**Background**

A builder of assembly and packing machines centres and presses products between two tables. The tables close on each other or move separately. It needs a dual-motor linear slide module: one enclosed body with two carriages on one line, each with its own motor. The module lies level in a hall with carton dust.

**Goals**

- Each carriage has a 150 mm working stroke at 500 mm/s, and covers it in 0.4 s with full load.
- Each table carries 47 kg, centred up to 100 mm above its top, at full acceleration.
- Each table can press with 600 N continuously.
- Closed, the table centres are at most 300 mm apart.
- A table returns to a position within 0.03 mm.
- If a drive fails at full speed, no metal strikes metal at the ends of travel.
- Home and both ends of each stroke are signalled. A broken sensor lead stops the axis.
- Greasing needs no cover removed. A motor or sensor is changed without cutting a wire.

**Constraints**

- At most 1,060 mm long, 265 mm wide, 105 mm high and 22 kg.
- One long side stays free of motors, sensors and leads, so that a grease gun can reach it.
- The cabinet holds the controls, a 24 V supply and two 200 V drives for 400 W, 3,000 rpm servo motors.
- Load plates use four M6 screws, 84 mm apart along the travel and 100 mm across, and two 6 mm dowels 100 mm apart across it.
- The machine bed has two rows of M6 bolts, 114 mm apart. Their spacing along the rows varies.
- 150 modules a year, at a works cost of €3,000 with motors.
- The maker is a linear-axis workshop with small-batch machining and hand assembly. It has no budget for casting or moulding tools. Any tooling must also serve later versions with strokes up to 350 mm.

# The design

## What the moving load asks for

The 0.4 s stroke leaves 0.1 s each for speeding up and braking, so each table needs 5 m/s². Load, carriage and rotating parts together act like about 75 kg (an estimate), which takes 375 N. Pressing with 600 N is therefore the harder continuous case.

The structure must stand the drive's peak. At peak torque the load alone pushes back with about 1,300 N, 100 mm above the table.

## Turning 400 W into 600 N

The motor gives 1.27 N m rated and 3.82 N m peak at 3,000 rpm.

| Drive | Result at the limits | Verdict |
|---|---|---|
| Toothed belt pulling the table, 19.1 mm pulley radius | 1.27 / 0.0191 = 66 N | Needs a gearbox of about 9:1 for each table, one more bought unit |
| Ball screw, 5 mm lead | 250 mm/s | Too slow |
| Ball screw, 20 mm lead | 347 N | Too weak |
| Ball screw, 10 mm lead | 500 mm/s, 694 N | Chosen |

The working is 2π × 0.87 × 1.27 / 0.010 = 694 N. Peak thrust is 2,088 N. The tables also move separately, so there are two 16 × 10 screws on one axis instead of one with opposite threads. Cost decides for rolled screws of grade C7.

## Where two motors fit

| Layout | Size | Verdict |
|---|---|---|
| Motors in line | 840 + 2 × (99 + 30) = 1,098 mm long, before couplings | Over 1,060 |
| Motors above or below | 72 + 60 = 132 mm high | Over 105 |
| Motors folded back beside the body | 956 × 237 mm | Chosen |

A 1:1 belt, HTD 5M with 75 teeth on two 24-tooth pulleys, sets the shafts 127.5 mm apart. At peak it pulls 3.82 / 0.0191 = 200 N. The motor slides 2.5 mm either way, and a jack screw tensions the belt. Apart from one access hole, the housing is alike above and below the screw axis, so one piece serves both ends. That halves the set-ups and serves the cost aim.

## Two carriages on shared rails

Two 800 mm rails of size 15, 88 mm apart, carry four blocks per carriage. At peak the load tips about the screw: 1,300 × 157 / (2 × 62) = 1,646 N per block, plus 115 N of weight. The supplier's dynamic rating is about 7.8 kN.

A matched pair of 7001 angular-contact bearings takes the thrust at each outer end. Its life is still to be calculated from the supplier's ratings. The inner ends float in 6000 bearings, both in one bore of a centre support, so the screws can grow as they warm.

Two shoulders milled in one set-up align the rear rail and the screw supports. The front rail and the nuts are tightened last and follow them. Each slider lies against its rear blocks only, which makes a left and a right slider.

The load plate's screws sit on ledges outside the sealed slot. Each ledge hangs on a web 10 mm thick and 80 mm long. Half the tipping moment twists it: 1,300 × 117 / 2 = 76 N m, and 76,050 / (0.307 × 80 × 10²) = 31 MPa in shear, or 54 MPa equivalent. The fatigue strength is about 97 MPa. The notch effect of the web's 1.5 and 3 mm roots and the anodising are not in this sum and must be worked out before release. A web of 8 mm would bear 81 MPa, which is too little margin where a break would throw off a 47 kg load. The thicker web costs 2 mm of height.

## Closing the slot

Bellows at the outer ends would have to open to 205 mm, yet fold into 22 mm when a table touches its buffers. That would lengthen the body.

A stainless strip, 70 × 0.15 mm, lies on magnet tape instead. Inside each table it climbs 18.6 mm over acetal ramps, and sprung shoes lay it down again. Its tightest bend is 45 mm: 190,000 × 0.15 / (2 × 45) = 317 MPa, against roughly 0.4 × 1,275 = 510 MPa in fatigue for full-hard 301.

## Running past the end

The limit forks trip at 13 mm outward and 150.5 mm inward. Braking at peak torque then takes about 6 mm, the drive's reaction time included, and the buffers stand 10 and 9.5 mm beyond the trip points. Without braking, a pair of polyurethane buffers takes about 10 J and gives an estimated 7 to 12 mm. At the inner end the nut's screws meet the support only after 15 mm. A failed drive that keeps pushing at peak adds 2,088 × 0.012 = 25 J over the first 12 mm alone. Larger buffers, or a cut-off apart from the drive, must be worked out for that.

## Grease, leads and plugs

One nipple per slider feeds the nut and four blocks through drilled and extruded channels. At home it faces a plugged port in the rear cover.

No lead moves. Sensor leads pass through a duct inside the sensor rail. Motor leads drop through the 9 mm gap between rail and motor. Each lead has its own latch plug on a tail of at least 45 mm. Each sensor conducts while its fork is free, so a broken lead reads as a covered fork. At a limit, that stops the axis. The controller also stops it if the home fork reads covered more than 20 mm from home, or over more than 20 mm of travel while homing, as the flag is only 14 mm wide.

## Pieces and how they are made

Extrusion dies suit the constant sections and carry over to longer strokes. Nearly all the rest is cut from plate, sheet or bar, because 150 to 900 pieces a year cannot pay for casting or moulding tools.

| Pieces | Material | Process and what it asks |
|---|---|---|
| Base, side covers, sensor rail | 6063-T6 | Extruded, sawn; one section end to end, with the base's seats milled |
| Sliders, table covers | 6063-T6 | Extruded, then milled; stock on fitting faces |
| Tables | 6061-T6 | Extruded, milled from above and below |
| Bearing blocks, centre support, belt housings | 6061-T6 | Milled from plate; bores open to one side or right through |
| Retainers, spacers, locknuts | C45 | Turned; seat faces square to the bore |
| Ramps, presser shoes | Acetal | Milled |
| Lids | 5052-H32 | Laser-cut, countersunk |
| Motor plates | 6061-T6 | Laser-cut, tapped |
| Strip clamps, flags | 304 | Laser-cut; flags bent |
| Sensor nuts | S235 | Laser-cut, tapped, zinc plated |
| Presser springs | Spring steel | Coiled |

Motors, screws, rails, bearings, belts, pulleys, strip, sensors and buffers are bought.

## Building and servicing it

1. Fix the rear rail, lay the front one loose, and fit the blocks and centre support.
2. Build each screw with its slider and bearings on the bench, then lower it in.
3. Run the carriages along while the front rail is tightened, then tighten the nuts.
4. Fit the side covers, sensor rail, housings, motors and belts.
5. Fit the tables and ramps, lay the strip and clamp one end. Add shoes and table covers, pull the strip flat and clamp the other end.
6. Fit the flags, leads and earth terminals.

The motor comes out backwards with its pulley on, once the lid is off and the belt is slack.

## Check against the brief

| Target | Verdict |
|---|---|
| 150 mm stroke, 500 mm/s | Met: 285 − 135 = 150 mm; 3,000 × 10 / 60 = 500 mm/s |
| Stroke in 0.4 s | Met: 0.15 / 0.5 + 0.5 / 27.7 = 0.32 s |
| 47 kg, 100 mm up | To be tested; the table's webs bear 54 of 97 MPa, before notch effect and anodising |
| 600 N continuous | 694 N before drag; met only if the drag, still to be measured, stays under 94 N |
| Centres at most 300 mm apart | Met: 270 mm |
| Return within 0.03 mm | To be tested; the screw's order must first limit the nut's play |
| No metal contact after a drive failure | Not shown if the drive keeps pushing; to be tested |
| Signals, broken lead | Met: a broken limit lead stops the axis at once, a broken home lead within 20 mm of travel or as soon as the table is more than 20 mm from home |
| Greasing, changing motors and sensors | Met: ports in the rear cover; a plug on each lead |
| 1,060 × 265 × 105 mm | Met: 956 × 237 × 95 mm |
| 22 kg | To be weighed; about 20 kg estimated |
| One side free of drives and leads | Met: all are at the front |
| Cabinet's drives and supply | Met: two 400 W, 200 V motors; 24 V sensors |
| Load plate pattern | Met: M6 at 84 × 100 mm, 6 mm dowels 100 mm apart |
| Bed bolts | Met: T-slots 114 mm apart |
| Carton dust | To be tested |
| €3,000 | Not costed; a priced parts list is needed; served by rolled screws, shared sections and one housing for both ends |
| Tooling for longer strokes | Met: the extruded sections carry over |

Three more weak spots stay open:

- The inner limit trips only 0.5 mm past the stroke, so homing must be set with care. Its fork should slide 1.5 mm further in, which leaves 8 mm to brake.
- The encoders sit on the motors and do not see belt stretch or screw error. If the return test fails, each table needs a linear encoder.
- There is no holding brake, so the module must stay level; any other mounting needs motors with brakes.

design.py (build123d, millimetres) builds the pieces and their assembly, and ends with product, the parts list, where each made piece names the folder of its shop programs. Its other words: bodies: what moves as one, the first standing still; joins: how the copies of a body hold; joints: a tree, each at 0 in the pose drawn; stops: copies that meet at the end of a range; couples: gears, screws, belts and cables; springs: their two ends; cables: drawn only; order: each copy with the way it comes from, and how far; show: about six seconds of the product at work; bends: pressed aside as the other moves; carries: the load of its use; yearly: how many are made in a year; spec: the ratings, loads, sizes and flows of such a product; drives: what moves each axis; tools: tool points with their payload; tolerances: datums, sizes and fits that matter, by piece. Part 1 of 2:

FILE: design.py
"""Twin-carriage ball-screw slide, 140 wide, 2 x 150 stroke, with two folded 400 W servos."""
import math
from dataclasses import dataclass

from build123d import *


# ---------------------------------------------------------------- sizes

# Axes
home_x, stroke = 285, 150
overrun_out, overrun_in = 23, 10  # from the ends of the stroke to the buffers: room to brake after a limit trips
axis_z, lead = 38, 10  # height and lead of the ball screws
motor_torque, motor_peak, motor_rpm, efficiency = 1.27, 3.82, 3000, 0.87
payload_kg, payload_h, payload_push = 47, 100, 1300  # rated load, its centre above the table, and its inertia at peak torque in N
lead_in, edge_break, shaft_play, dowel_grip = 0.5, 0.3, 0.03, 0.02
m3_clear, m4_clear, m5_clear, m6_clear = 3.4, 4.5, 5.5, 6.6

# Body
body_l, body_w, body_r = 840, 140, 6
body_h, skin = 72, 2.5
end_x, side_y = body_l / 2, body_w / 2
trim_x = end_x - 0.3  # the extrusions stop short of the housings, which bear on the bearing blocks alone

# Base extrusion
floor_z, land_z, land_y = 14.5, 16, 14.5
seat_z, shoulder_h, shoulder_gap = 22, 2.5, 0.3
gutter_z, wall_y, step_z, wall_z = 12, 62, 22, 32
web, cell_y = 3, (27, 39)
slot_y, slot_neck, slot_w, slot_h = 57, 6.6, 11, 5.5  # T-slots for DIN 557 M6 nuts
entry_x, entry_l, entry_w, entry_h, entry_r = 400, 18, 11.5, 3.5, 3.2  # the nuts go in from below
side_screw_z, side_screw_pitch = 27, 136

# Profile rails and blocks, size 15 low (EGR15U, EGH15CA)
rail_y, rail_l, rail_w, rail_h, rail_pitch = 44, 800, 15, 12.5, 60
rail_seat_d, rail_seat_h = 7.5, 5.3
block_l, block_steel_l, block_w, block_h, block_clear, block_pitch = 56.8, 39.8, 34, 24, 4.5, 26
block_x, block_port_x, block_boss_d = 31, 24, 8  # each block takes its grease from above, through one end cap

# Side covers, sealing strip and its clamps
recess_y, strip_w, clamp_w, clamp_l, clamp_screw_y = 36.25, 70, 71, 10, 20
recess_h, lip_y, lip_t = 0.5, 28, 4
rib_t, rib_h = 6.5, 8  # carries the sensor rail's threads
magnet_y, magnet_w, magnet_t = 32, 5, 1.5
strip_t, clamp_t, strip_travel = 0.15, 2, 1.5
hump_foot_x, hump_angle, hump_r, crest_r = 69.5, 24, 45, 130  # the strip's way through a table
anvil_l, anvil_rise, tower_gap, lip_gap = 11, 0.4, 0.5, 1  # the clamps press on the bearing blocks alone and leave the covers free
strip_z, clamp_x = body_h - recess_h, end_x - clamp_l / 2
hump_slope, hump_secant = math.tan(math.radians(hump_angle)), 1 / math.cos(math.radians(hump_angle))
hump_shift = math.tan(math.radians(hump_angle / 2))
hump_apex = hump_foot_x * hump_slope

# Ball screw 1610 and DIN 69051 nut
screw_d, ball_d, groove_h, collar_d, collar_l = 16, 3.2, 1.3, 13.5, 1.5
tip_d, tip_l, journal_d, journal_pitch, pulley_seat_d = 10, 12, 12, 1, 10
nut_d, nut_l, nut_flange_d, nut_flats, nut_flange_t, nut_circle = 28, 57, 48, 40, 10, 38
nut_port_angle = 22.5  # its grease port is in the flange's face, on the bolt circle

# Slider
slider_l, slider_w, pad_w, pad_h = 120, 122, 52, 23
boss_l, boss_drop, boss_corner, guide_h, core_d = 50, 26.5, 4, 3, 27.2
nut_seat_d, nut_seat_l = 28.4, 52  # the nut finds the screw's line before its flange is tightened
well_l, well_h = 111, 8  # seat of the table and the ramps, between the two buffer faces
dowel_play, dowel_position = 0.02, 0.015  # the table slips onto its dowels; zone of their holes in slider and table
boss_w, boss_relief = 2 * rail_y - block_w, 0.5  # only the rear guide blocks lie against the boss
slider_z = seat_z + block_h
nut_z, well_z = axis_z - slider_z, pad_h - well_h

# Greasing: one nipple on each slider feeds its nut and its four blocks, through a port in the rear cover
gallery_x, gallery_z, gallery_y, gallery_d, riser_y = -block_x, 10, 49, 5, 18  # two notches keep the gallery short enough to drill
channel_y, channel_d, feed_d = 40, 3.3, 2
nipple_flats, nipple_h, nipple_l, gallery_notch_w = 7, 3, 6, 15
seal_bore, seal_cord, seal_seat = 3, 1.5, (6.1, 1.2)  # O-rings, squeezed by a fifth
port_d, port_sink, port_plug_l, port_grip = 10, 12, 5, 0.3

# Table and its cover
table_l, table_w, table_r, cover_w, cover_edge = 160, 120, 5, 90, 1
fixing_x, fixing_y = 42, 50
table_h, neck_h, saddle_h, saddle_l, shelf_h, channel_w = 26, 4, 14, 80, 23, 73
neck_r, channel_r = 3, 1.5  # roots of the webs that carry the ledges
cover_t, cover_end_t, cover_play, skirt_z, window_r, notch_r = 2, 4, 0.3, 7, 5.5, 3.2
cover_end_play = 0.05  # between each end wall and the table, so that the cover drops on
table_z = slider_z + pad_h
shelf_x = table_l / 2 - cover_end_t
cover_inner_x = shelf_x + cover_end_play

# Strip ramps and presser shoes
ramp_l, ramp_w, ramp_seat_z, ramp_angle = 15, 50, 4, 19
shoe_x, shoe_h, toe_h, shoe_play = 56.5, 19, 2.5, 0.2
ear_l, ear_y, ear_r, ear_root_r = 7, 43.8, 3, 2.2  # each shoe rides by two ears in slots of the table
spring_d, spring_wire, spring_coils, spring_free, spring_l, spring_x, spring_seat_d = 7.5, 0.8, 6, 21.5, 14, 11.5, 8  # 17 N
shoe_z = strip_z + strip_t - table_z
shoe_l, shoe_lift = shelf_x - cover_play - shoe_x, shelf_h - shoe_z - shoe_h
toe_x, spring_z = shoe_l + cover_end_t, shoe_h + shoe_lift - spring_l
sole_x = hump_foot_x + strip_t * hump_shift - shoe_x
crest_z = strip_z + hump_apex - crest_r * hump_secant - slider_z - well_z  # centre of the strip's crest, from a ramp's underside

# Bearings, clips and buffers
fixed_bearing, floating_bearing = (12, 17, 28, 8), (10, 15.1, 26, 8)  # bore, inner ring, outside, width
screw_ring = (7, 14, 0.9)  # DIN 6799: groove, outside, thickness
buffer_d, buffer_l, buffer_y, buffer_z, buffer_stud = 10, 20, 7, 64, 8

# Bearing block and centre support
foot_t, foot_w, foot_screw_y = 10, 61, 21  # the feet lie against the rear wall of the base's trough
foot_dowel_d, foot_slot_l = 6, 7  # one dowel in a cross slot takes the thrust
foot_l, tower_l, spine_w, spine_r, passage_d = 54, 22, 30, 8.5, 22
foot_screw_x, support_screw_x = (-48, -29), 22
upright_w, horn_l = 31, 10  # horns carry the inner buffers, which can give 15 before the nut's screws reach the upright
trough_y, tower_top_w = foot_w / 2, 2 * (lip_y - lip_gap)
bore_z = axis_z - land_z
spine_l = end_x - (home_x + overrun_out + slider_l / 2 + buffer_l)
horn_x = home_x - stroke - overrun_in - slider_l / 2 - buffer_l
support_x, horn_z = horn_x - horn_l, buffer_z - buffer_d / 2 - land_z
upright_h = buffer_z + buffer_d / 2 - land_z

# Retainer, spacers and locknut
retainer_d, retainer_t, retainer_bore, retainer_circle, spigot_l = 44, 6, 23, 36, 3.5
retainer_gap = 0.5  # its flange stands off the block, so that its screws always clamp the outer rings
spacer_d, spacer_bore, spacer_l = 16, 12.1, 9
locknut_d, locknut_flats, locknut_t = 22, 19, 10
bearing_x = end_x + retainer_gap - spigot_l
bearing_seat_l = end_x - bearing_x + 2 * fixed_bearing[3]
journal_x = end_x - bearing_seat_l - spacer_l
locknut_x = bearing_x + spacer_l
tip_shoulder_x = support_x - 1

# Belt housing and lid
housing_l, housing_w, lid_t, lid_inset, lid_r, lid_edge = 56, 237, 2, 1, 2, 1
housing_h, back_t, rear_t, front_t, roof_t, cavity_r = 74, 7, 8, 7, 5, 8.5
lid_screw_inset, lug_w, lug_h, housing_dowel_y = 5.5, 10, 5.5, 26.5
housing_screw_y, housing_screw_z, tension_travel = 24, 16, 2.5
front_y = side_y - housing_w

# HTD 5M belt drive
teeth, belt_pitch, belt_teeth, belt_w = 24, 5, 75, 15
pitch_line, belt_back, belt_tooth_r, belt_tooth_h = 0.57, 1.2, 1.5, 2.05
groove_r, groove_depth, groove_lip = 1.65, 2.2, 0.4
face_w, rim_d, rim_t, hub_d, hub_l = 17, 42, 2, 32, 14
collar_w, cross_slit, radial_slit, pinch_y, pinch_seat_x, pinch_seat_w = 10, 1.5, 2, 11.5, 4.5, 7.5
motor_key, screw_key = (5, 3, 2.3), (3, 1.8, 1.4)  # DIN 6885: width, depth in the shaft, depth in the hub
key_l, key_grip = 20, 0.02  # the shafts' keyways are P9
plate_w, plate_t, plate_r, plate_bore = 59, 8, 5, 43
pitch_r = teeth * belt_pitch / (2 * math.pi)
pulley_r = pitch_r - pitch_line
pulley_l = face_w + rim_t + hub_l
motor_y = -(belt_teeth - teeth) * belt_pitch / 2

# Servo motor, 60 mm frame
motor_w, motor_l, motor_flange_t, motor_corner, flute_y, flute_r, hood_lean = 60, 99, 6.5, 2, 18.5, 4, 2
power_hood, encoder_hood = (43.5, 60, 68.5, 35), (79, 90.5, 99, 26)  # start, ridge, end, width
hood_h, outlet_h = 11, 5.5
pilot_d, pilot_l, motor_circle, shaft_d, shaft_l, shaft_collar_l = 50, 3, 70, 14, 30, 4
rotor_d, rotor_from, rotor_to = 28, 18, 66
pulley_x = end_x + shaft_collar_l + hub_l + rim_t

# Sensor rail, sensors and flags
track_w, track_recess_w, track_slot_w, track_screw_x, access_d = 18.5, 14.2, 10.5, 408, 6.5
track_z, track_h, track_side, track_web, track_recess_h = 46, 16, 2, 1.5, 2
duct_h, duct_slot_w, track_screw_z, lead_slot_l, lead_slot_w = 4, 5.4, 11.3, 12, 6.5  # the sensors' plugs pass the slots
grommet_wall, grommet_lip, grommet_lip_t = 0.75, 1, 0.6
sensor_w, fork_l, fork_gap, tab_l, case_l, pins_l, sensor_pitch = 13.6, 6.8, 5, 7, 8, 6.2, 7  # EE-SX674
fork_h, case_h, tab_t, pins_z = 15.4, 6.2, 3, 3
sensor_stations = ((305, 1), (284, -1), (127.5, -1))  # outer limit, home, inner limit; pins outward or inward
slide_nut_w, slide_nut_t = 13.6, 3
flag_w, flag_t, flag_bend_r = 14, 1, 1
flag_z, flag_leg, flag_blade, flag_screw_drop, flag_screw_x, flag_access_d = 20.5, 13, 20.5, 8, 3.5, 4
track_y = -side_y - track_w / 2
sensor_z = track_z + track_h - track_recess_h
sensor_reach = fork_l / 2 + case_l + pins_l
tab_x = -(fork_l + tab_l) / 2
flag_reach = -track_y - table_w / 2 + flag_t / 2

# Leads, their clips and plugs, and the earth terminals
motor_lead_d, sensor_lead_d, tail_l = 5, 2.2, 45  # a free tail lets each plug be drawn out from under the sensor rail
clip_stations = ((300, -1), (235, 1), (85, 1))  # power, encoder, sensors; loop below or above its screw
clip_w, clip_t, clip_reach, clip_z, earth_x = 9.5, 1, 8, 17, 275
power_poles, encoder_poles, sensor_poles = (2, 2, 4.2, 23.7), (3, 2, 4.2, 23.7), (3, 1, 2, 8)  # columns, rows, pitch, length
plug_wall, sensor_plug_at = 0.7, ((0, 5), (-12, 0), (0, -5))  # the three sensor plugs lie staggered
duct_lanes = ((5, 175), (-5, 150), (0, 0))  # the ledge that each sensor's lead lies on, and where it leaves the duct
lug_t, lug_d, lug_bore, blade_w, blade_l, blade_angle, washer_t = 0.8, 8, 4.3, 6.3, 10, 45, 0.5
clip_y = -side_y - clip_t - motor_lead_d / 2
lead_bend_r, lead_run = 6.75, 1
lead_slot_x = [x + way * (sensor_reach + lead_run + lead_bend_r) for x, way in sensor_stations]

# ---------------------------------------------------------------- hole patterns

COARSE = {2.5: 0.45, 3: 0.5, 4: 0.7, 5: 0.8, 6: 1}
PX, NX, PY, NY, PZ, NZ = (1, 0, 0), (-1, 0, 0), (0, 1, 0), (0, -1, 0), (0, 0, 1), (0, 0, -1)
BOTH = (-1, 1)
UP, DOWN = (Align.CENTER, Align.CENTER, Align.MIN), (Align.CENTER, Align.CENTER, Align.MAX)


@dataclass
class Holes:
    """Like holes that open on one face: drilled, tapped or reamed, with a countersink or a counterbore (diameter, depth)."""

    name: str
    kind: str
    d: float
    depth: float
    face: tuple
    at: list
    through: bool = False
    sink: float = 0
    seat: tuple = ()
    run: float = 0  # the drilled depth, where it is not the usual one

    @property
    def pitch(self):
        return COARSE[self.d]

    @property
    def drill_d(self):
        return round(self.d - {"drill": 0, "ream": 0.2}[self.kind] if self.kind != "tap" else self.d - self.pitch + 0.001, 1)

    @property
    def drill_depth(self):
        return self.run or self.depth + (0 if self.through or self.kind == "drill" else 1 if self.kind == "ream" else 2.5 * self.pitch)

    def places(self, lift=0):
        """Where a screw or pin sits in each hole, so far above the face."""
        return [Location(Plane(at, z_dir=self.face)) * Pos(0, 0, lift) for at in self.at]


def grid(xs, ys, zs):
    return [(x, y, z) for x in xs for y in ys for z in zs]


def pair(offset):
    return (-offset, offset)


def circle(d, count, start):
    return [(d / 2 * math.cos(a), d / 2 * math.sin(a)) for a in (math.radians(start + 360 * k / count) for k in range(count))]


def spaced(pitch, count):
    return [pitch * (k - (count - 1) / 2) for k in range(count)]


rail_xs, side_xs, track_xs = spaced(rail_pitch, 14), spaced(side_screw_pitch, 7), spaced(track_screw_x, 3)
foot_dowel_at, support_dowel_at = (sum(foot_screw_x) / 2, -foot_screw_y), (0, -foot_screw_y)
foot_xs = [s * (end_x + x) for s in BOTH for x in foot_screw_x] + list(pair(support_screw_x))
foot_dowels = [(s * (end_x + foot_dowel_at[0]), s * foot_dowel_at[1], land_z) for s in BOTH]

base_rail_taps = Holes("rail threads", "tap", 4, 10, PZ, grid(rail_xs, pair(rail_y), [seat_z]))
base_foot_taps = Holes("support threads", "tap", 6, land_z, PZ, grid(sorted(foot_xs), pair(foot_screw_y), [land_z]), True)
base_dowels = Holes("support dowels", "ream", foot_dowel_d - dowel_grip, foot_t, PZ, [(*support_dowel_at, land_z), *foot_dowels], run=foot_t + 0.5)
base_side_taps = [Holes("cover threads", "tap", 3, side_y - skin - wall_y, (0, s, 0), grid(side_xs, [s * (side_y - skin)], [side_screw_z]), True) for s in BOTH]
base_clip_taps = Holes("cable clip threads", "tap", 4, side_y - wall_y, NY, grid([s * x for s in BOTH for x, _ in clip_stations], [-side_y], [clip_z]), True)
base_earth_taps = Holes("earth threads", "tap", 4, side_y - wall_y, NY, grid(pair(earth_x), [-side_y], [clip_z]), True)

rail_holes = Holes("rail screws", "drill", m4_clear, rail_h, PZ, grid(rail_xs, [0], [rail_h]), True, seat=(rail_seat_d, rail_seat_h))
block_taps = Holes("block threads", "tap", 4, 6, PZ, grid(pair(block_pitch / 2), pair(block_pitch / 2), [block_h]))
block_port = Holes("grease port", "drill", feed_d, block_h - rail_h, PZ, [(block_port_x, 0, block_h)], True, seat=seal_seat)

side_holes = Holes("fixing holes", "drill", m3_clear, skin, PY, grid(side_xs, [0], [side_screw_z - step_z]), True, sink=6.8)
side_track_taps = Holes("sensor rail threads", "tap", 3, rib_t, PY, grid(track_xs, [0], [track_z + track_screw_z - step_z]), True)
side_ports = Holes("grease ports", "drill", port_d, rib_t, PY, grid(pair(home_x + gallery_x), [0], [slider_z + gallery_z - step_z]), True, sink=port_sink)
clamp_holes = Holes("fixing holes", "drill", m4_clear, clamp_t, PZ, grid([0], pair(clamp_screw_y), [clamp_t]), True)

slider_block_holes = Holes("guide block screws", "drill", m4_clear, well_z, PZ, [(x + u, y + v, well_z) for x, y, _ in grid(pair(block_x), pair(rail_y), [0]) for u, v, _ in block_taps.at], True)
slider_table_taps = Holes("table threads", "tap", 5, 12.5, PZ, grid(pair(24), pair(17), [well_z]))
slider_dowels = Holes("table dowels", "ream", 4 - dowel_grip, 6, PZ, grid([0], pair(17), [well_z]))
ramp_screw_x, ramp_screw_y = ramp_l / 2, 19.5
slider_ramp_taps = Holes("ramp threads", "tap", 3, 7, PZ, grid(pair(saddle_l / 2 + ramp_screw_x), pair(ramp_screw_y), [well_z]))
slider_nut_taps = Holes("ball nut threads", "tap", 5, 11.5, NX, [(-slider_l / 2, y, nut_z + z) for y, z in circle(nut_circle, 4, 45)])
nut_port = circle(nut_circle, 1, nut_port_angle)[0]
feed_l, feed_lean = math.hypot(rail_y - channel_y, gallery_z), math.atan2(rail_y - channel_y, gallery_z)
feed_ways = [(0, s * math.sin(feed_lean), -math.cos(feed_lean)) for s in BOTH]
slider_block_feeds = [Holes("feeds to the guide blocks", "drill", feed_d, feed_l + 0.5, way, grid(pair(block_x - block_port_x), [s * rail_y + way[1] / 2], [way[2] / 2])) for s, way in zip(BOTH, feed_ways)]
slider_nut_feed = Holes("feed to the ball nut", "drill", seal_bore, slider_l / 2 + gallery_x - 1, NX, [(-slider_l / 2, nut_port[0], nut_z + nut_port[1])], seat=seal_seat)
slider_riser = Holes("riser", "tap", 6, 8, NZ, [(gallery_x, riser_y, -boss_drop)], run=boss_drop + gallery_z - 1)
slider_gallery = [Holes("gallery", "tap", 6, 7.5, (0, s, 0), [(gallery_x, s * gallery_y, gallery_z)], run=gallery_y - 0.5) for s in BOTH]
slider_channel_taps = [Holes("channel plugs", "tap", 4, 6.5, (s, 0, 0), grid([s * slider_l / 2], pair(channel_y), [gallery_z])) for s in BOTH]

table_taps = Holes("load threads", "tap", 6, 12, PZ, grid(pair(fixing_x), pair(fixing_y), [table_h]))
table_dowels = Holes("load dowels", "ream", 6, 10, PZ, grid([0], pair(fixing_y), [table_h]))
saddle_holes = Holes("slider screws", "drill", m5_clear, saddle_h + well_h, PZ, [(x, y, saddle_h) for x, y, _ in slider_table_taps.at], True, seat=(9.5, 17))
saddle_dowels = Holes("slider dowels", "ream", 4 + dowel_play, saddle_h + well_h, NZ, [(x, y, -well_h) for x, y, _ in slider_dowels.at], True)
cover_screw_y, cover_screw_z = (channel_w + cover_w) / 4 - 0.5, (skirt_z + shelf_h) / 2
table_cover_taps = [Holes("cover threads", "tap", 3, 7, (s, 0, 0), grid([s * shelf_x], pair(cover_screw_y), [cover_screw_z])) for s in BOTH]
table_flag_taps = Holes("flag threads", "tap", 3, 6, NY, grid(pair(flag_screw_x), [-table_w / 2], [flag_z - flag_screw_drop]))
cover_holes = [Holes("fixing holes", "drill", m3_clear, cover_end_t, (s, 0, 0), grid([s * table_l / 2], pair(cover_screw_y), [cover_screw_z - shelf_h]), True, sink=6.8) for s in BOTH]

ramp_h = crest_z + math.sqrt(crest_r**2 - (saddle_l / 2) ** 2)
ramp_holes = Holes("fixing holes", "drill", m3_clear, ramp_h, PZ, grid([ramp_screw_x], pair(ramp_screw_y), [ramp_h]), True, seat=(6.5, ramp_h - ramp_seat_z))

tower_h, tower_step_z = strip_z + anvil_rise - land_z, body_h - lip_t - lip_gap - land_z
block_foot_holes = Holes("foot screws", "drill", m6_clear, foot_t, NZ, grid(foot_screw_x, pair(foot_screw_y), [0]), True)
block_clamp_taps = Holes("strip clamp threads", "tap", 4, 9, PZ, grid([-clamp_l / 2], pair(clamp_screw_y), [tower_h]))
block_retainer_taps = Holes("retainer threads", "tap", 4, 7.5, PX, [(0, y, bore_z + z) for y, z in circle(retainer_circle, 4, 45)])
block_housing_taps = Holes("housing threads", "tap", 5, 10.5, PX, grid([0], pair(housing_screw_y), [bore_z + z for z in pair(housing_screw_z)]))
block_housing_dowels = Holes("housing dowel", "ream", 3 - dowel_grip, 6, PX, grid([0], pair(housing_dowel_y), [bore_z]))
block_buffer_taps = Holes("buffer threads", "tap", 4, 9.5, NX, grid([-spine_l], pair(buffer_y), [buffer_z - land_z]))

support_holes = Holes("foot screws", "drill", m6_clear, foot_t, NZ, grid(pair(support_screw_x), pair(foot_screw_y), [0]), True)
support_buffer_taps = [Holes("buffer threads", "tap", 4, 9.5, (s, 0, 0), grid([s * horn_x], pair(buffer_y), [buffer_z - land_z])) for s in BOTH]

retainer_holes = Holes("fixing holes", "drill", m4_clear, retainer_t, PZ, [(x, y, retainer_t) for x, y in circle(retainer_circle, 4, 45)], True)
locknut_tap = Holes("set screw thread", "tap", 4, (locknut_d - journal_d) / 2 + 1, PX, [(locknut_d / 2, 0, locknut_t / 2)], True)

motor_holes = circle(motor_circle, 4, 45)
lid_ys = (front_y + lid_screw_inset, (front_y + side_y) / 2, side_y - lid_screw_inset)
lid_zs = pair(housing_h / 2 - lid_screw_inset)
pinch_z = pulley_l - collar_w / 2
housing_holes = Holes("bearing block screws", "drill", m5_clear, back_t, NX, grid([0], pair(housing_screw_y), pair(housing_screw_z)), True)
housing_dowel = Holes("bearing block dowel", "ream", 3, back_t, NX, [(0, housing_dowel_y, 0)], True)
housing_lid_taps = Holes("lid threads", "tap", 2.5, 7, PX, grid([housing_l], lid_ys, lid_zs))
housing_jack_hole = Holes("jack screw", "drill", m4_clear, front_t, NY, [(back_t + plate_t / 2, front_y, 0)], True, sink=9)
housing_key_hole = Holes("way to the clamp screw", "tap", 5, rear_t, PY, [(pulley_x - end_x + pinch_z, side_y, -pinch_y)], True, sink=11.3)
lid_holes = Holes("fixing holes", "drill", 2.9, lid_t, PZ, grid(lid_ys, lid_zs, [lid_t]), True, sink=5.7)
plate_taps = Holes("motor threads", "tap", 4, plate_t, PZ, [(x, y, plate_t) for x, y in motor_holes], True)
plate_jack_tap = Holes("jack screw thread", "tap", 4, (plate_w - plate_bore) / 2 + 0.2, NY, [(0, -plate_w / 2, plate_t / 2)], True)

pinch_hole = Holes("clamp screw", "drill", m4_clear, pinch_seat_x, NX, [(-pinch_seat_x, pinch_y, pinch_z)], True)
pinch_tap = Holes("clamp screw thread", "tap", 4, hub_d / 2 - radial_slit / 2, NX, [(radial_slit / 2, pinch_y, pinch_z)], True)

track_holes = Holes("fixing holes", "drill", m3_clear, track_w, NY, grid(track_xs, [-track_w / 2], [track_screw_z]), True, seat=(access_d, track_w - track_side))
slide_nut_taps = Holes("sensor threads", "tap", 3, slide_nut_t, PZ, grid([0], pair(sensor_pitch / 2), [0]), True)

# ---------------------------------------------------------------- sections and features


def symmetric(half):
    """A whole outline from its right half."""
    return [*half, *[(-p[0], *p[1:]) for p in reversed(half)]]


def oblong(u0, u1, v0, v1, r=0):
    return [(u0, v0, r), (u1, v0, r), (u1, v1, r), (u0, v1, r)]


def outline(points):
    """A sketch through corners (u, v), or (u, v, radius) where they are rounded."""
    turn = sum(a[0] * b[1] - a[1] * b[0] for a, b in zip(points, [*points[1:], points[0]]))
    with BuildSketch() as sketch:
        Polygon(*[p[:2] for p in (points if turn > 0 else points[::-1])], align=None)
        for u, v, radius in (p for p in points if len(p) == 3 and p[2]):
            fillet(sketch.vertices().sort_by_distance((u, v, 0))[0], radius)
    return sketch.sketch


def spun(profile):
    """A solid of revolution about z from its (radius, z) profile."""
    with BuildPart() as solid:
        revolve(Plane.XZ * outline(profile), Axis.Z)
    return solid.part


def cut_holes(*patterns):
    """Cuts hole patterns into the part that is being built."""
    for holes in patterns:
        r, core = holes.d / 2, holes.drill_d / 2
        sink = holes.sink / 2 or (r + 0.3 if holes.kind == "ream" else 0)
        mouth = [(holes.seat[0] / 2, 0), (holes.seat[0] / 2, -holes.seat[1]), (r, -holes.seat[1])] if holes.seat else [(sink, 0), (r, r - sink)] if sink else [(r, 0)]
        point = [(0, -holes.depth)] if holes.through else [(core, -holes.depth), (core, -holes.drill_depth), (0, -holes.drill_depth - 0.6 * core)]
        with Locations(*holes.places()):
            add(spun(list(dict.fromkeys([(0, 0), *mouth, (r, -holes.depth), *point]))), mode=Mode.SUBTRACT)


def seat_cutter(d, depth, through=False):
    """A bored seat below z = 0, with a lead-in at its mouth, and at its far end if it goes through."""
    far = [(d / 2, lead_in - depth), (d / 2 + lead_in, -depth)] if through else [(d / 2, -depth)]
    return spun([(0, 0), (d / 2 + lead_in, 0), (d / 2, -lead_in), *far, (0, -depth)])


def base_section(stock=0):
    """The base's outline and its cells; stock lies on the faces that are milled."""
    neck, wide, shoulder_y = slot_neck / 2, slot_w / 2, rail_y - rail_w / 2 + stock
    t_slot = [(slot_y - neck, 0), (slot_y - neck, web), (slot_y - wide, web), (slot_y - wide, web + slot_h), (slot_y + wide, web + slot_h), (slot_y + wide, web), (slot_y + neck, web), (slot_y + neck, 0)]
    wall = [(side_y, 0, 1), (side_y, step_z), (side_y - skin, step_z), (side_y - skin, wall_z, 0.5), (wall_y, wall_z, 0.5), (wall_y, gutter_z, 2)]
    seat = [(rail_y + rail_w / 2 + 1, gutter_z, 2), (rail_y + rail_w / 2 + 1, seat_z + stock), (shoulder_y, seat_z + stock), (shoulder_y, seat_z + shoulder_h), (trough_y + 1, seat_z + shoulder_h)]
    trough = [(trough_y - stock, seat_z + shoulder_h - 1 - stock), (trough_y - stock, land_z + stock), (land_y, land_z + stock), (land_y, floor_z)]
    cells = [oblong(-land_y, land_y, web, floor_z - web, 2), *[oblong(s * cell_y[0], s * cell_y[1], web, land_z - web, 2) for s in BOTH]]
    return symmetric(t_slot + wall + seat + trough), cells


def nut_entries():
    """The windows in the lips of the T-slots."""
    return [oblong(x - entry_l / 2, x + entry_l / 2, y - entry_w / 2, y + entry_w / 2, entry_r) for x, y, _ in grid(pair(entry_x), pair(slot_y), [0])]


def side_cover_section():
    """Seen along x, from the cover's lower outer edge."""
    top, lip, recess, magnet = body_h - step_z, lip_y - side_y, recess_y - side_y, magnet_y - side_y
    shelf, rib = top - recess_h, track_z + track_screw_z - step_z
    groove = [(magnet + magnet_w / 2, shelf), (magnet + magnet_w / 2, shelf - magnet_t), (magnet - magnet_w / 2, shelf - magnet_t), (magnet - magnet_w / 2, shelf)]
    under = [(lip, shelf, 0.4), (lip, top - lip_t, 0.4), (recess + 1, top - lip_t), (recess + 3, top - skin), (-skin, top - skin, body_r - skin)]
    thread_rib = [(-skin, rib + rib_h / 2 + 2), (-rib_t, rib + rib_h / 2), (-rib_t, rib - rib_h / 2), (-skin, rib - rib_h / 2 - 2)]
    return [(0, 0), (0, top, body_r), (recess, top), (recess, shelf), *groove, *under, *thread_rib, (-skin, 0)]


def track_section():
    """The sensor rail: a seat and nut slot above, a duct for the leads below."""
    out, inside, seat, floor = track_w / 2, track_w / 2 - track_side, track_h - track_recess_h, track_web + duct_h
    duct = [(inside, floor), (inside, track_web), (duct_slot_w / 2, track_web), (duct_slot_w / 2, 0)]
    lips = [(track_recess_w / 2, track_h), (track_recess_w / 2, seat), (track_slot_w / 2, seat), (track_slot_w / 2, seat - track_web)]
    return symmetric([*duct, (out, 0, 0.5), (out, track_h, 0.5), *lips, (inside, seat - track_web), (inside, floor + track_web)])


def slider_section(stock=0):
    boss = [(boss_w / 2 - boss_corner, -boss_drop), (boss_w / 2 + stock, boss_corner - boss_drop + stock), (boss_w / 2 + stock, -stock)]
    return symmetric([*boss, (slider_w / 2, -stock), (slider_w / 2, well_z, 1), (pad_w / 2, well_z, 1), (pad_w / 2, pad_h)])


def slider_voids():
    """The way for the screw and the two grease channels, as (y, z, diameter)."""
    return [(0, nut_z, core_d), *[(y, gallery_z, channel_d) for y in pair(channel_y)]]


def gallery_notch(s):
    half = [(gallery_notch_w / 2, slider_w / 2 + 2 * notch_r), (gallery_notch_w / 2, gallery_y, notch_r)]
    return [(gallery_x + p[0], s * p[1], *p[2:]) for p in symmetric(half)]


def table_section(stock=0):
    neck = [(pad_w / 2, -well_h - stock), (pad_w / 2, neck_h, neck_r)]
    ledge = [(table_w / 2 + stock, neck_h), (table_w / 2 + stock, table_h + stock), (cover_w / 2, table_h + stock), (cover_w / 2, shelf_h)]
    return symmetric([*neck, *ledge, (channel_w / 2, shelf_h), (channel_w / 2, saddle_h, channel_r)])


def table_opening(s):
    """What is milled out of one end of the table: the strip's window, the slots for the shoe's ears, and the notch for the cover's end."""
    beyond = table_l / 2 + 2 * window_r
    half = [(channel_w / 2, saddle_l / 2, window_r), *ear_slot(), (channel_w / 2, shelf_x), (cover_w / 2, shelf_x, notch_r), (cover_w / 2, beyond)]
    return [(s * p[1], p[0], *p[2:]) for p in symmetric(half)]


def ear_slot():
    """As (y, x), from the wall of the window."""
    near, far, floor = shoe_x - shoe_play, shoe_x + ear_l + shoe_play, ear_y + shoe_play
    return [(channel_w / 2, near, 1), (floor, near, ear_r + shoe_play), (floor, far, ear_r + shoe_play), (channel_w / 2, far, 1)]


def cover_section(stock=0):
    """The table cover seen along y, from the underside of its roof; stock lies inside the end walls, which have a lead-in."""
    drop, inner = skirt_z - shelf_h, cover_inner_x - stock
    wall = [(inner, 0), (inner, drop + lead_in + stock), (cover_inner_x + lead_in, drop)]
    return symmetric([*wall, (table_l / 2, drop), (table_l / 2, cover_t - cover_edge), (table_l / 2 - cover_edge, cover_t)])


def ramp_section():
    """Seen along y; its back is bent like the strip that lies on it."""
    low, high = math.radians(hump_angle), math.radians(ramp_angle)
    reach, middle = crest_r / math.cos((low - high) / 2), (low + high) / 2
    x, z = reach * math.sin(middle) - saddle_l / 2, crest_z + reach * math.cos(middle)
    return [(0, 0), (ramp_l, 0), (ramp_l, z - (ramp_l - x) * hump_slope, 1), (x, z, crest_r), (0, z + x * math.tan(high), 1)]


def shoe_section():
    """Seen along y, from its heel: the sole lays the strip down, and the toe reaches under the cover's end to wipe it."""
    return [(0, sole_x * hump_slope), (sole_x, 0, hump_r), (toe_x, 0), (toe_x, toe_h), (shoe_l, toe_h), (shoe_l, shoe_h), (0, shoe_h)]


def shoe_outline():
    half = [(ear_y, 0, ear_r), (ear_y, ear_l, ear_r), (strip_w / 2, ear_l, ear_root_r), (strip_w / 2, toe_x)]
    return [(p[1], p[0], *p[2:]) for p in symmetric(half)]


def tower_outline():
    """The bearing block above its foot, seen from the top: the tower, and the spine that carries the buffers."""
    half = [(foot_w / 2, 0), (foot_w / 2, -tower_l), (spine_w / 2, -tower_l, spine_r), (spine_w / 2, -spine_l)]
    return [(p[1], p[0], *p[2:]) for p in symmetric(half)]


def upright_section():
    return symmetric([(foot_w / 2, 0), (foot_w / 2, foot_t), (upright_w / 2, foot_t), (upright_w / 2, upright_h)])


def dowel_slot(at):
    """The cross slot in a foot."""
    (x, y), u, v = at, (foot_dowel_d + shaft_play) / 2, foot_slot_l / 2
    return oblong(x - u, x + u, y - v, y + v, u)


def dowel_slot_cutter(at, entry_z):
    """With a lead-in on the face that the dowel enters."""
    with BuildPart() as cutter:
        for grow, taper, depth in ((0, 0, foot_t), (2 * lead_in, 45, lead_in)):
            with BuildSketch(Plane((*at, entry_z), x_dir=PY, z_dir=NZ if entry_z else PZ)):
                SlotOverall(foot_slot_l + grow, foot_dowel_d + shaft_play + grow)
            extrude(amount=depth, taper=taper)
    return cutter.part


def cavity_outline():
    """The belt chamber seen along x, with a lug for the middle screws of the lid in roof and floor."""
    high, middle = housing_h / 2 - roof_t, lid_ys[1]
    lug = [(middle + lug_w / 2 + 2 * lug_h, high, cavity_r), (middle + lug_w / 2, high - lug_h, cavity_r), (middle - lug_w / 2, high - lug_h, cavity_r), (middle - lug_w / 2 - 2 * lug_h, high, cavity_r)]
    roof = [(side_y - rear_t, high, cavity_r), *lug, (front_y + front_t, high, cavity_r)]
    return [*roof, *[(y, -z, r) for y, z, r in reversed(roof)]]


def housing_outline():
    return oblong(front_y, side_y, *pair(housing_h / 2), lead_in)


def lid_outline():
    return oblong(front_y + lid_inset, side_y - lid_inset, lid_inset - housing_h / 2, housing_h / 2 - lid_inset, lid_r)


def clamp_outline():
    return oblong(*pair(clamp_l / 2), *pair(clamp_w / 2), 0.5)


def slide_nut_outline():
    return oblong(*pair(tab_l / 2), *pair(slide_nut_w / 2), 1)


def pulley_teeth():
    """The toothed outline of an HTD 5M pulley."""
    with BuildSketch() as sketch:
        Circle(pulley_r)
        with PolarLocations(pulley_r - groove_depth + 2 * groove_r, teeth):
            SlotCenterToCenter(2 * groove_r, 2 * groove_r, mode=Mode.SUBTRACT)
        lips = [v for v in sketch.vertices() if abs(math.hypot(v.X, v.Y) - pulley_r) < 1e-4]
        fillet(lips, groove_lip)
    return sketch.sketch


def rail_section(play=0):
    out = rail_w / 2 + play
    return symmetric([(out - 0.5, 0), (out, 0.5), (out, 3.5), (out - 2, 5.5), (out - 2, 7.5), (out, 9.5), (out, rail_h - 1.2 + play), (out - 1.2, rail_h + play)])


def strip_section():
    """The strip as it lies: flat on the lips, lifted in a hump inside each table, and with its ends on the anvils."""
    faces = []
    for lift in (0, strip_t):
        foot, foot_r = hump_foot_x + lift * hump_shift, hump_r + strip_t - lift
        end = [(end_x - strip_travel, anvil_rise + lift), (end_x - anvil_l, anvil_rise + lift), (end_x - 2 * anvil_l, lift)]
        hump = [(home_x + foot, lift, foot_r), (home_x, hump_apex + lift * hump_secant, crest_r + lift), (home_x - foot, lift, foot_r)]
        faces.append(symmetric(end + hump))
    return faces[0] + faces[1][::-1]


# ---------------------------------------------------------------- made pieces


def make_base():
    outer, cells = base_section()
    with BuildPart() as base:
        with BuildSketch(Plane.YZ):
            add(outline(outer))
            for cell in cells:
                add(outline(cell), mode=Mode.SUBTRACT)
        extrude(amount=trim_x, both=True)
        for entry in nut_entries():
            extrude(outline(entry), entry_h, mode=Mode.SUBTRACT)
        # The rear rail and the screws' supports lie against two shoulders that are milled together; the front ones are cut back.
        with Locations((0, rail_w / 2 - rail_y, seat_z), (0, -trough_y, land_z)):
            Box(body_l, 2 * shoulder_gap, wall_z, align=UP, mode=Mode.SUBTRACT)
        cut_holes(base_rail_taps, base_foot_taps, base_dowels, *base_side_taps, base_clip_taps, base_earth_taps)
    return base.part


def side_cover(*patterns):
    with BuildPart() as cover:
        extrude(Plane.YZ * outline(side_cover_section()), trim_x, both=True)
        cut_holes(*patterns)
    return cover.part


def make_front_cover():
    return side_cover(side_holes, side_track_taps)


def make_rear_cover():
    """Its two ports face the grease nipples when the carriages are at home."""
    return side_cover(side_holes, side_ports)


def make_sensor_rail():
    with BuildPart() as track:
        extrude(Plane.YZ * outline(track_section()), trim_x, both=True)
        cut_holes(track_holes)
        # Slots take the sensors' leads down into the duct
        with BuildSketch(Plane.XY.offset(track_web + duct_h)):
            with Locations(*[(s * x, 0) for s in BOTH for x in lead_slot_x]):
                SlotOverall(lead_slot_l, lead_slot_w)
        extrude(amount=track_web, mode=Mode.SUBTRACT)
    return track.part


def make_bearing_block():
    with BuildPart() as block:
        extrude(outline(oblong(-foot_l, 0, -foot_w / 2, foot_w / 2)), foot_t)
        extrude(outline(tower_outline()), tower_h)
        chamfer(block.faces().sort_by(Axis.Z)[0].edges(), lead_in)
        # Only the anvil touches the strip; two steps clear the lips of the side covers.
        extrude(Plane.XY.offset(strip_z - tower_gap - land_z) * outline(oblong(-foot_l, -anvil_l, *pair(foot_w))), lip_t, mode=Mode.SUBTRACT)
        with Locations(*grid([-tower_l / 2], pair(foot_w / 2), [tower_step_z])):
            Box(foot_l, foot_w - tower_top_w, tower_h, align=UP, mode=Mode.SUBTRACT)
        add(dowel_slot_cutter(foot_dowel_at, foot_t), mode=Mode.SUBTRACT)
        with Locations(Plane((0, 0, bore_z), z_dir=PX)):
            add(seat_cutter(fixed_bearing[2], bearing_seat_l), mode=Mode.SUBTRACT)
            Cylinder(passage_d / 2, spine_l, align=DOWN, mode=Mode.SUBTRACT)
        cut_holes(block_foot_holes, block_clamp_taps, block_retainer_taps, block_housing_taps, block_housing_dowels, block_buffer_taps)
    return block.part


def make_centre_support():
    """The bearings of both screws float in its one bore."""
    with BuildPart() as support:
        extrude(Plane.YZ * outline(upright_section()), support_x, both=True)
        chamfer(support.faces().sort_by(Axis.Z)[0].edges(), lead_in)
        with Locations((0, 0, horn_z)):
            Box(2 * horn_x, upright_w, upright_h - horn_z, align=UP)
        with Locations(Plane((support_x, 0, bore_z), z_dir=PX)):
            add(seat_cutter(floating_bearing[2], 2 * support_x, through=True), mode=Mode.SUBTRACT)
        add(dowel_slot_cutter(support_dowel_at, 0), mode=Mode.SUBTRACT)
        cut_holes(support_holes, *support_buffer_taps)
    return support.part


def retainer_profile():
    bore, spigot, rim, edge = retainer_bore / 2, (fixed_bearing[2] - shaft_play) / 2, (retainer_d - shaft_play) / 2, lead_in
    return [(bore, -spigot_l), (spigot - edge, -spigot_l), (spigot, edge - spigot_l), (spigot, 0), (rim, 0), (rim, retainer_t - edge), (rim - edge, retainer_t), (bore, retainer_t)]


def make_retainer():
    """Clamps the outer rings; its rim is the belt housing's pilot."""
    with BuildPart() as retainer:
        revolve(Plane.XZ * outline(retainer_profile()), Axis.Z)
        cut_holes(retainer_holes)
    return retainer.part


def make_spacer():
    with BuildPart() as spacer:
        with BuildSketch():
            Circle(spacer_d / 2)
            Circle(spacer_bore / 2, mode=Mode.SUBTRACT)
        extrude(amount=spacer_l)
        chamfer(spacer.edges().filter_by(GeomType.CIRCLE), edge_break)
    return spacer.part


def make_locknut():
    with BuildPart() as nut:
        Cylinder(locknut_d / 2, locknut_t, align=UP)
        chamfer(nut.edges().filter_by(GeomType.CIRCLE), lead_in)
        Box(locknut_d, locknut_flats, locknut_t, align=UP, mode=Mode.INTERSECT)
        Cylinder(journal_d / 2, locknut_t, align=UP, mode=Mode.SUBTRACT)
        cut_holes(locknut_tap)
    return nut.part


def slider_body(rear):
    """The nut's face is at -x; rear is the sign of y on the side of the datum rail."""
    with BuildPart() as slider:
        with BuildSketch(Plane.YZ):
            add(outline(slider_section()))
            for y, z, d in slider_voids():
                with Locations((y, z)):
                    Circle(d / 2, mode=Mode.SUBTRACT)
        extrude(amount=slider_l / 2, both=True)
        with Locations(Plane((-slider_l / 2, 0, nut_z), z_dir=NX)):
            add(seat_cutter(nut_seat_d, nut_seat_l), mode=Mode.SUBTRACT)
        # Behind the nut only two low ribs are left of the boss: the rear guide blocks lie against one, the other is cut back.
        with Locations((boss_l / 2, 0, -guide_h)):
            Box(slider_l - boss_l, slider_w, boss_drop, align=DOWN, mode=Mode.SUBTRACT)
        with Locations((0, -rear * boss_w / 2, 0)):
            Box(slider_l, 2 * boss_relief, boss_drop, align=DOWN, mode=Mode.SUBTRACT)
        with Locations((0, 0, well_z)):
            Box(well_l, slider_w, well_h, align=UP, mode=Mode.SUBTRACT)
        for s in BOTH:
            extrude(outline(gallery_notch(s)), well_z, mode=Mode.SUBTRACT)
        cut_holes(slider_block_holes, slider_table_taps, slider_dowels, slider_ramp_taps, slider_nut_taps)
        with Locations(Plane((gallery_x, 0, gallery_z), z_dir=PY)):
            Cylinder(gallery_d / 2, slider_w, mode=Mode.SUBTRACT)
        cut_holes(*slider_gallery, *slider_channel_taps, *slider_block_feeds, slider_riser, slider_nut_feed)
    return slider.part


def make_left_slider():
    return slider_body(-1)


def make_right_slider():
    return slider_body(1)


def make_table():
    with BuildPart() as table:
        extrude(Plane.YZ * outline(table_section()), table_l / 2, both=True)
        with BuildSketch():
            RectangleRounded(table_l, table_w, table_r)
            for s in BOTH:
                add(outline(table_opening(s)), mode=Mode.SUBTRACT)
        extrude(amount=table_h, both=True, mode=Mode.INTERSECT)
        cut_holes(table_taps, table_dowels, saddle_holes, saddle_dowels, *table_cover_taps, table_flag_taps)
    return table.part


def make_table_cover():
    with BuildPart() as cover:
        extrude(Plane.XZ * outline(cover_section()), cover_w / 2 - cover_play, both=True)
        inner = [e for e in cover.edges().filter_by(Axis.Z) if abs(abs(e.center().X) - cover_inner_x) < 1e-4]
        fillet(inner, notch_r)
        cut_holes(*cover_holes)
    return cover.part


def make_ramp():
    with BuildPart() as ramp:
        extrude(Plane.XZ * outline(ramp_section()), ramp_w / 2, both=True)
        cut_holes(ramp_holes)
    return ramp.part


def make_presser_shoe():
    with BuildPart() as shoe:
        extrude(Plane.XZ * outline(shoe_section()), ear_y, both=True)
        extrude(outline(shoe_outline()), shoe_h, mode=Mode.INTERSECT)
        with Locations((spring_x, 0, shoe_h)):
            add(seat_cutter(spring_seat_d, shoe_h - spring_z), mode=Mode.SUBTRACT)
    return shoe.part


def make_presser_spring():
    with BuildPart() as spring:
        Cylinder(spring_d / 2, spring_l, align=UP)
        Cylinder(spring_d / 2 - spring_wire, spring_l, align=UP, mode=Mode.SUBTRACT)
    return spring.part


def make_strip_clamp():
    with BuildPart() as clamp:
        extrude(outline(clamp_outline()), clamp_t)
        cut_holes(clamp_holes)
    return clamp.part


def make_belt_housing():
    """Alike above and below the screw's axis, so that it serves both ends."""
    with BuildPart() as housing:
        extrude(Plane.YZ * outline(housing_outline()), housing_l)
        extrude(Plane.YZ.offset(back_t) * outline(cavity_outline()), housing_l, mode=Mode.SUBTRACT)
        with Locations(Plane((0, 0, 0), z_dir=NX)):
            add(seat_cutter(retainer_d, back_t), mode=Mode.SUBTRACT)
        # The motor slides on its pilot to tension the belt.
        with BuildSketch(Plane.YZ) as window:
            with Locations((motor_y, 0)):
                SlotCenterToCenter(2 * tension_travel, pilot_d)
        extrude(amount=back_t, mode=Mode.SUBTRACT)
        mouth = housing.faces().sort_by(Axis.X)[0].inner_wires().sort_by(SortBy.LENGTH)[-1]
        chamfer(mouth.edges(), lead_in)
        with BuildSketch(Plane.YZ):
            with Locations(*[(motor_y + y, z) for y, z in motor_holes]):
                SlotCenterToCenter(2 * tension_travel, m4_clear)
        extrude(amount=back_t, mode=Mode.SUBTRACT)
        cut_holes(housing_holes, housing_dowel, housing_lid_taps, housing_jack_hole, housing_key_hole)
    return housing.part


def make_lid():
    with BuildPart() as lid:
        extrude(outline(lid_outline()), lid_t)
        chamfer(lid.faces().sort_by(Axis.Z)[-1].edges(), lid_edge)
        cut_holes(lid_holes)
    return lid.part


def make_motor_plate():
    with BuildPart() as plate:
        with BuildSketch():
            RectangleRounded(plate_w, plate_w, plate_r)
            Circle(plate_bore / 2, mode=Mode.SUBTRACT)
        extrude(amount=plate_t)
        cut_holes(plate_taps, plate_jack_tap)
    return plate.part


def make_flag():
    """Its origin is on the table's side, level with its top; the blade hangs in the sensors' forks."""
    outer, inner = flag_bend_r + flag_t, flag_bend_r
    over = [(0, -flag_leg), (0, 0, outer), (-flag_reach, 0, outer), (-flag_reach, -flag_blade)]
    under = [(flag_t - flag_reach, -flag_blade), (flag_t - flag_reach, -flag_t, inner), (-flag_t, -flag_t, inner), (-flag_t, -flag_leg)]
    with BuildPart() as flag:
        extrude(Plane.YZ * outline(over + under), flag_w / 2, both=True)
        # Screw holes in the leg, and holes for the key in the blade
        for y, d in ((0, m3_clear), (flag_t - flag_reach, flag_access_d)):
            cut_holes(Holes("", "drill", d, flag_t, PY, grid(pair(flag_screw_x), [y], [-flag_screw_drop]), True))
    return flag.part


def make_sensor_nut():
    with BuildPart() as nut:
        extrude(outline(slide_nut_outline()), -slide_nut_t)
        cut_holes(slide_nut_taps)
    return nut.part


# ---------------------------------------------------------------- bought units


def make_guide_rail():
    with BuildPart() as rail:
        extrude(Plane.YZ * outline(rail_section()), rail_l / 2, both=True)
        cut_holes(rail_holes)
    return rail.part


def make_guide_block():
    with BuildPart() as block:
        extrude(Plane.YZ * outline(oblong(-block_w / 2, block_w / 2, block_clear, block_h)), block_steel_l / 2, both=True)
        extrude(Plane.YZ * outline(oblong(0.4 - block_w / 2, block_w / 2 - 0.4, block_clear, block_h - 0.6, 1.5)), block_l / 2, both=True)
        extrude(Plane.YZ * outline(rail_section(shaft_play)), block_l, both=True, mode=Mode.SUBTRACT)
        with Locations(*block_port.at):
            Cylinder(block_boss_d / 2, 1, align=DOWN)
        cut_holes(block_taps, block_port)
    return block.part


thread_x = (locknut_x - 2, pulley_x)
screw_end_x = pulley_x + pulley_l - 1
screw_key_x = (pulley_x + screw_end_x) / 2


def ball_track():
    """One turn of the screw's groove."""
    r = screw_d / 2 - groove_h + ball_d / 2
    with BuildPart() as turn:
        with BuildLine() as helix:
            Helix(lead, lead, r)
        with BuildSketch(Plane.XZ):
            with Locations((r, 0)):
                Circle(ball_d / 2)
        sweep(path=helix.line, is_frenet=True)
    return turn.part


def make_ball_screw():
    """Along z, which is the distance from the middle of the module; the maker of the screw machines its ends."""
    start = tip_shoulder_x - tip_l
    ring_z, ring_w = tip_shoulder_x - floating_bearing[3], screw_ring[2] + 0.05
    steps = [(tip_d, ring_z - ring_w), (screw_ring[0], ring_z), (tip_d, tip_shoulder_x), (collar_d, tip_shoulder_x + collar_l), (screw_d, journal_x), (journal_d, thread_x[1]), (pulley_seat_d, screw_end_x)]
    with BuildPart() as screw:
        for (d, to), since in zip(steps, [start, *[to for _, to in steps]]):
            with Locations((0, 0, since)):
                Cylinder(d / 2, to - since, align=UP)
        rims = screw.edges().filter_by(GeomType.CIRCLE).sort_by(Axis.Z)
        chamfer([rims[0], rims[-1]], lead_in)
        with Locations(*[(0, 0, z) for z in range(round(tip_shoulder_x + collar_l + ball_d), round(journal_x - lead - ball_d / 2), lead)]):
            add(ball_track(), mode=Mode.SUBTRACT)
        with BuildSketch(Plane((pulley_seat_d / 2, 0, screw_key_x), x_dir=PZ, z_dir=PX)):
            SlotOverall(key_l, screw_key[0] - key_grip)
        extrude(amount=-screw_key[1], mode=Mode.SUBTRACT)
    return screw.part


def make_ball_nut():
    """Its barrel stands on z = 0, its flange lies below."""
    barrel, barrel_l = (nut_d - shaft_play) / 2, nut_l - nut_flange_t
    with BuildPart() as nut:
        with BuildSketch():
            Circle(nut_flange_d / 2)
            Rectangle(nut_flange_d, nut_flats, mode=Mode.INTERSECT)
            with Locations(*circle(nut_circle, 4, 45), *circle(nut_circle, 2, 0)):
                Circle(m5_clear / 2, mode=Mode.SUBTRACT)
        extrude(amount=-nut_flange_t)
        add(spun([(0, 0), (barrel, 0), (barrel, barrel_l - lead_in), (barrel - lead_in, barrel_l), (0, barrel_l)]))
        Cylinder(screw_d / 2 + 0.05, 2 * nut_l, mode=Mode.SUBTRACT)
        with Locations((*nut_port, 0)):
            Cylinder(feed_d / 2, (nut_flange_t + feed_d) / 2, align=DOWN, mode=Mode.SUBTRACT)
        with Locations(Plane((*nut_port, -nut_flange_t / 2), z_dir=(*nut_port, 0))):
            Cylinder(feed_d / 2, nut_circle / 2, align=DOWN, mode=Mode.SUBTRACT)
    return nut.part


def make_grease_nipple():
    """DIN 3405 A, M6 x 1: a funnel for the pointed nozzle of a push gun."""
    with BuildPart() as nipple:
        with BuildSketch():
            RegularPolygon(nipple_flats / 2, 6, major_radius=False)
        extrude(amount=nipple_h)
        Cylinder(3, nipple_l, align=DOWN)
        add(spun([(0, nipple_h), (3, nipple_h), (feed_d / 2, 1), (feed_d / 2, -nipple_l), (0, -nipple_l)]), mode=Mode.SUBTRACT)
    return nipple.part


def make_port_plug():
    """It lies flush in its countersink, and is prised out by its slot."""
    r, rim = (port_d + port_grip) / 2, port_sink / 2
    with BuildPart() as plug:
        revolve(Plane.XZ * outline([(0, 0), (rim, 0), (r, r - rim), (r, 1 - port_plug_l), (r - 1, -port_plug_l), (0, -port_plug_l)]), Axis.Z)
        Box(port_d / 2, 1.2, 2.5, align=DOWN, mode=Mode.SUBTRACT)
    return plug.part

def make_pull_dowel():
    """ISO 8735, with a thread in its head to draw it."""
    with BuildPart() as pin:
        Cylinder(foot_dowel_d / 2, 2 * foot_t, align=UP)
        chamfer(pin.edges().filter_by(GeomType.CIRCLE), foot_dowel_d / 10)
        cut_holes(Holes("", "tap", 4, 6, PZ, [(0, 0, 2 * foot_t)]))
    return pin.part


def inner_ring(bore, ring, outside, width):
    with BuildPart() as inner:
        revolve(Plane.XZ * outline(oblong(bore / 2, ring / 2, 0, width)), Axis.Z)
    return inner.part


def outer_ring(bore, ring, outside, width):
    """With the seals, which lie a little below its faces."""
    gap, lip, sunk = ring / 2 + 0.05, outside / 2 - 2.5, 0.3
    with BuildPart() as outer:
        revolve(Plane.XZ * outline([(gap, sunk), (lip, sunk), (lip, 0), (outside / 2, 0, 0.3), (outside / 2, width, 0.3), (lip, width), (lip, width - sunk), (gap, width - sunk)]), Axis.Z)
    return outer.part


def rotor_profile(play=0):
    collar, drum = shaft_d / 2 + 1.5 + play, rotor_d / 2 + 8 * play
    return [(0, -rotor_to - 10 - play), (collar, -rotor_to - 10 - play), (collar, -rotor_to - play), (drum, -rotor_to - play), (drum, play - rotor_from), (collar, play - rotor_from), (collar, shaft_collar_l)]


def make_servo_motor():
    """Its flange's face is x = 0 and its shaft points along +x; the hoods of the power and encoder leads are on top."""
    half = motor_w / 2
    with BuildPart() as motor:
        with BuildSketch(Plane.YZ) as flange:
            Rectangle(motor_w, motor_w)
            chamfer(flange.vertices(), motor_corner)
            with Locations(*motor_holes):
                Circle(m4_clear / 2, mode=Mode.SUBTRACT)
        extrude(amount=-motor_flange_t)
        flute = [(half, flute_y - motor_corner), (half - motor_corner, flute_y), (flute_y, flute_y, flute_r), (flute_y, half)]
        extrude(Plane.YZ * outline(symmetric([*[(p[0], -p[1], *p[2:]) for p in reversed(flute)], *flute])), -motor_l)
        chamfer(motor.faces().sort_by(Axis.X)[0].edges(), 0.8)
        add(hood(*power_hood, rise=0))
        add(hood(*encoder_hood, rise=3))
        with Locations(Plane.YZ):
            add(spun([(0, 0), ((pilot_d - shaft_play) / 2, 0), ((pilot_d - shaft_play) / 2, pilot_l - 0.3), (pilot_d / 2 - 0.3, pilot_l), (0, pilot_l)]))
            add(spun([*rotor_profile(0.05), (0, shaft_collar_l)]), mode=Mode.SUBTRACT)
    return motor.part


def hood(start, ridge, end, width, rise):
    """A connector hood: its flanks lean in, and its roof rises to a ridge and falls to the motor's back."""
    foot, top = motor_w / 2 - 1, motor_w / 2 + hood_h
    with BuildPart() as cap:
        extrude(Plane.XZ * outline([(-start, foot), (-start, top - rise, 0 if rise else 2), (-ridge, top, 3), (-end, top - 7), (-end, foot)]), width / 2, both=True)
        extrude(Plane.YZ * outline(symmetric([(width / 2, foot), (width / 2, top - 9), (width / 2 - hood_lean, top)])), -motor_l, mode=Mode.INTERSECT)
        eaves = [e for e in cap.edges() if abs(e.center().Y) > width / 4 and e.bounding_box().size.X > 1 and e.center().Z > top - 7]
        fillet(eaves, 1.8)
    return cap.part


motor_key_z = shaft_collar_l + 3 + key_l / 2


def make_servo_rotor():
    with BuildPart() as rotor:
        shaft = [(shaft_d / 2, shaft_collar_l), (shaft_d / 2, shaft_l - lead_in), (shaft_d / 2 - lead_in, shaft_l), (0, shaft_l)]
        revolve(Plane.XZ * outline(rotor_profile() + shaft), Axis.Z)
        with BuildSketch(Plane((shaft_d / 2, 0, motor_key_z), x_dir=PZ, z_dir=PX)):
            SlotOverall(key_l, motor_key[0] - key_grip)
        extrude(amount=-motor_key[1], mode=Mode.SUBTRACT)
    return rotor.part


def parallel_key(width):
    """DIN 6885 A, lying along z on x = 0."""
    with BuildPart() as key:
        with BuildSketch(Plane((0, 0, 0), x_dir=PZ, z_dir=PX)):
            SlotOverall(key_l, width)
        extrude(amount=width)
    return key.part


def pulley(bore, key):
    """Its one flange is on the hub's side; the two pulleys of a drive face opposite ways and keep the belt between their flanges."""
    rim_z = face_w + rim_t
    rim = [(pulley_r, face_w), (rim_d / 2, face_w), (rim_d / 2, rim_z), (hub_d / 2, rim_z)]
    with BuildPart() as wheel:
        revolve(Plane.XZ * outline([(0, 0), (pulley_r, 0), *rim, (hub_d / 2, pulley_l - lead_in), (hub_d / 2 - lead_in, pulley_l), (0, pulley_l)]), Axis.Z)
        with BuildSketch():
            Circle(rim_d / 2)
            add(pulley_teeth(), mode=Mode.SUBTRACT)
        extrude(amount=face_w, mode=Mode.SUBTRACT)
        with Locations((0, 0, pulley_l)):
            add(seat_cutter(bore, pulley_l, through=True), mode=Mode.SUBTRACT)
        extrude(outline(oblong(0, bore / 2 + key[2], -key[0] / 2, key[0] / 2)), pulley_l, both=True, mode=Mode.SUBTRACT)
        # Two slits free half of the collar, which the clamp screw draws onto the shaft.
        slit = Plane.XY.offset(pulley_l - collar_w - cross_slit)
        extrude(slit * outline(oblong(-hub_d, 0, -hub_d, hub_d)), cross_slit, mode=Mode.SUBTRACT)
        extrude(slit * outline(oblong(-radial_slit / 2, radial_slit / 2, 0, hub_d)), hub_l, mode=Mode.SUBTRACT)
        with BuildSketch(Plane.YZ.offset(-pinch_seat_x)):
            with Locations((pinch_y + hub_d / 4, pinch_z)):
                SlotCenterToCenter(hub_d / 2, pinch_seat_w)
        extrude(amount=-hub_d, mode=Mode.SUBTRACT)
        cut_holes(pinch_hole, pinch_tap)
    return wheel.part


def make_screw_pulley():
    return pulley(pulley_seat_d, screw_key)


def make_motor_pulley():
    return pulley(shaft_d, motor_key)


def make_belt():
    with BuildPart() as belt:
        with BuildSketch(Plane.YZ):
            with Locations((motor_y / 2, 0)):
                SlotCenterToCenter(-motor_y, 2 * (pitch_r + belt_back))
                SlotCenterToCenter(-motor_y, 2 * pulley_r, mode=Mode.SUBTRACT)
            with Locations(*[belt_tooth(k * belt_pitch) for k in range(belt_teeth)]):
                Circle(belt_tooth_r)
        extrude(amount=belt_w / 2, both=True)
    return belt.part


def belt_tooth(run):
    """The middle of the tooth that lies so far along the pitch line from the top of the screw's pulley."""
    r, span, wrap = pulley_r - belt_tooth_h + belt_tooth_r, -motor_y, math.pi * pitch_r
    way, run = (1, run) if run < span + wrap else (-1, run - span - wrap)
    angle = max(run - span, 0) / pitch_r
    return (motor_y / 2 + way * (span / 2 - min(run, span) - r * math.sin(angle)), way * r * math.cos(angle))


def make_sealing_strip():
    with BuildPart() as strip:
        extrude(Plane.XZ * outline(strip_section()), strip_w / 2, both=True)
        # Open slots let it be pulled flat before the second clamp is tightened.
        with BuildSketch():
            with Locations(*grid(pair(end_x), pair(clamp_screw_y), [0])):
                SlotCenterToCenter(clamp_l + 2 * strip_travel, clamp_holes.d)
        extrude(amount=1, both=True, mode=Mode.SUBTRACT)
    return strip.part


def make_magnet_strip():
    with BuildPart() as magnet:
        Box(2 * trim_x, magnet_w - 0.1, magnet_t, align=DOWN)
    return magnet.part


def make_buffer():
    with BuildPart() as buffer:
        revolve(Plane.XZ * outline([(0, -buffer_stud), (2, -buffer_stud), (2, 0), (buffer_d / 2, 0), (buffer_d / 2, buffer_l, 1), (0, buffer_l)]), Axis.Z)
    return buffer.part


def make_grommet():
    """It lines a slot in a web that stands on z = 0."""
    with BuildPart() as grommet:
        for grow, bottom, high in ((grommet_lip, -grommet_lip_t, grommet_lip_t), (0, 0, track_web), (grommet_lip, track_web, grommet_lip_t)):
            with BuildSketch(Plane.XY.offset(bottom)):
                SlotOverall(lead_slot_l + 2 * grow, lead_slot_w + 2 * grow)
                SlotOverall(lead_slot_l - 2 * grommet_wall, lead_slot_w - 2 * grommet_wall, mode=Mode.SUBTRACT)
            extrude(amount=high)
    return grommet.part
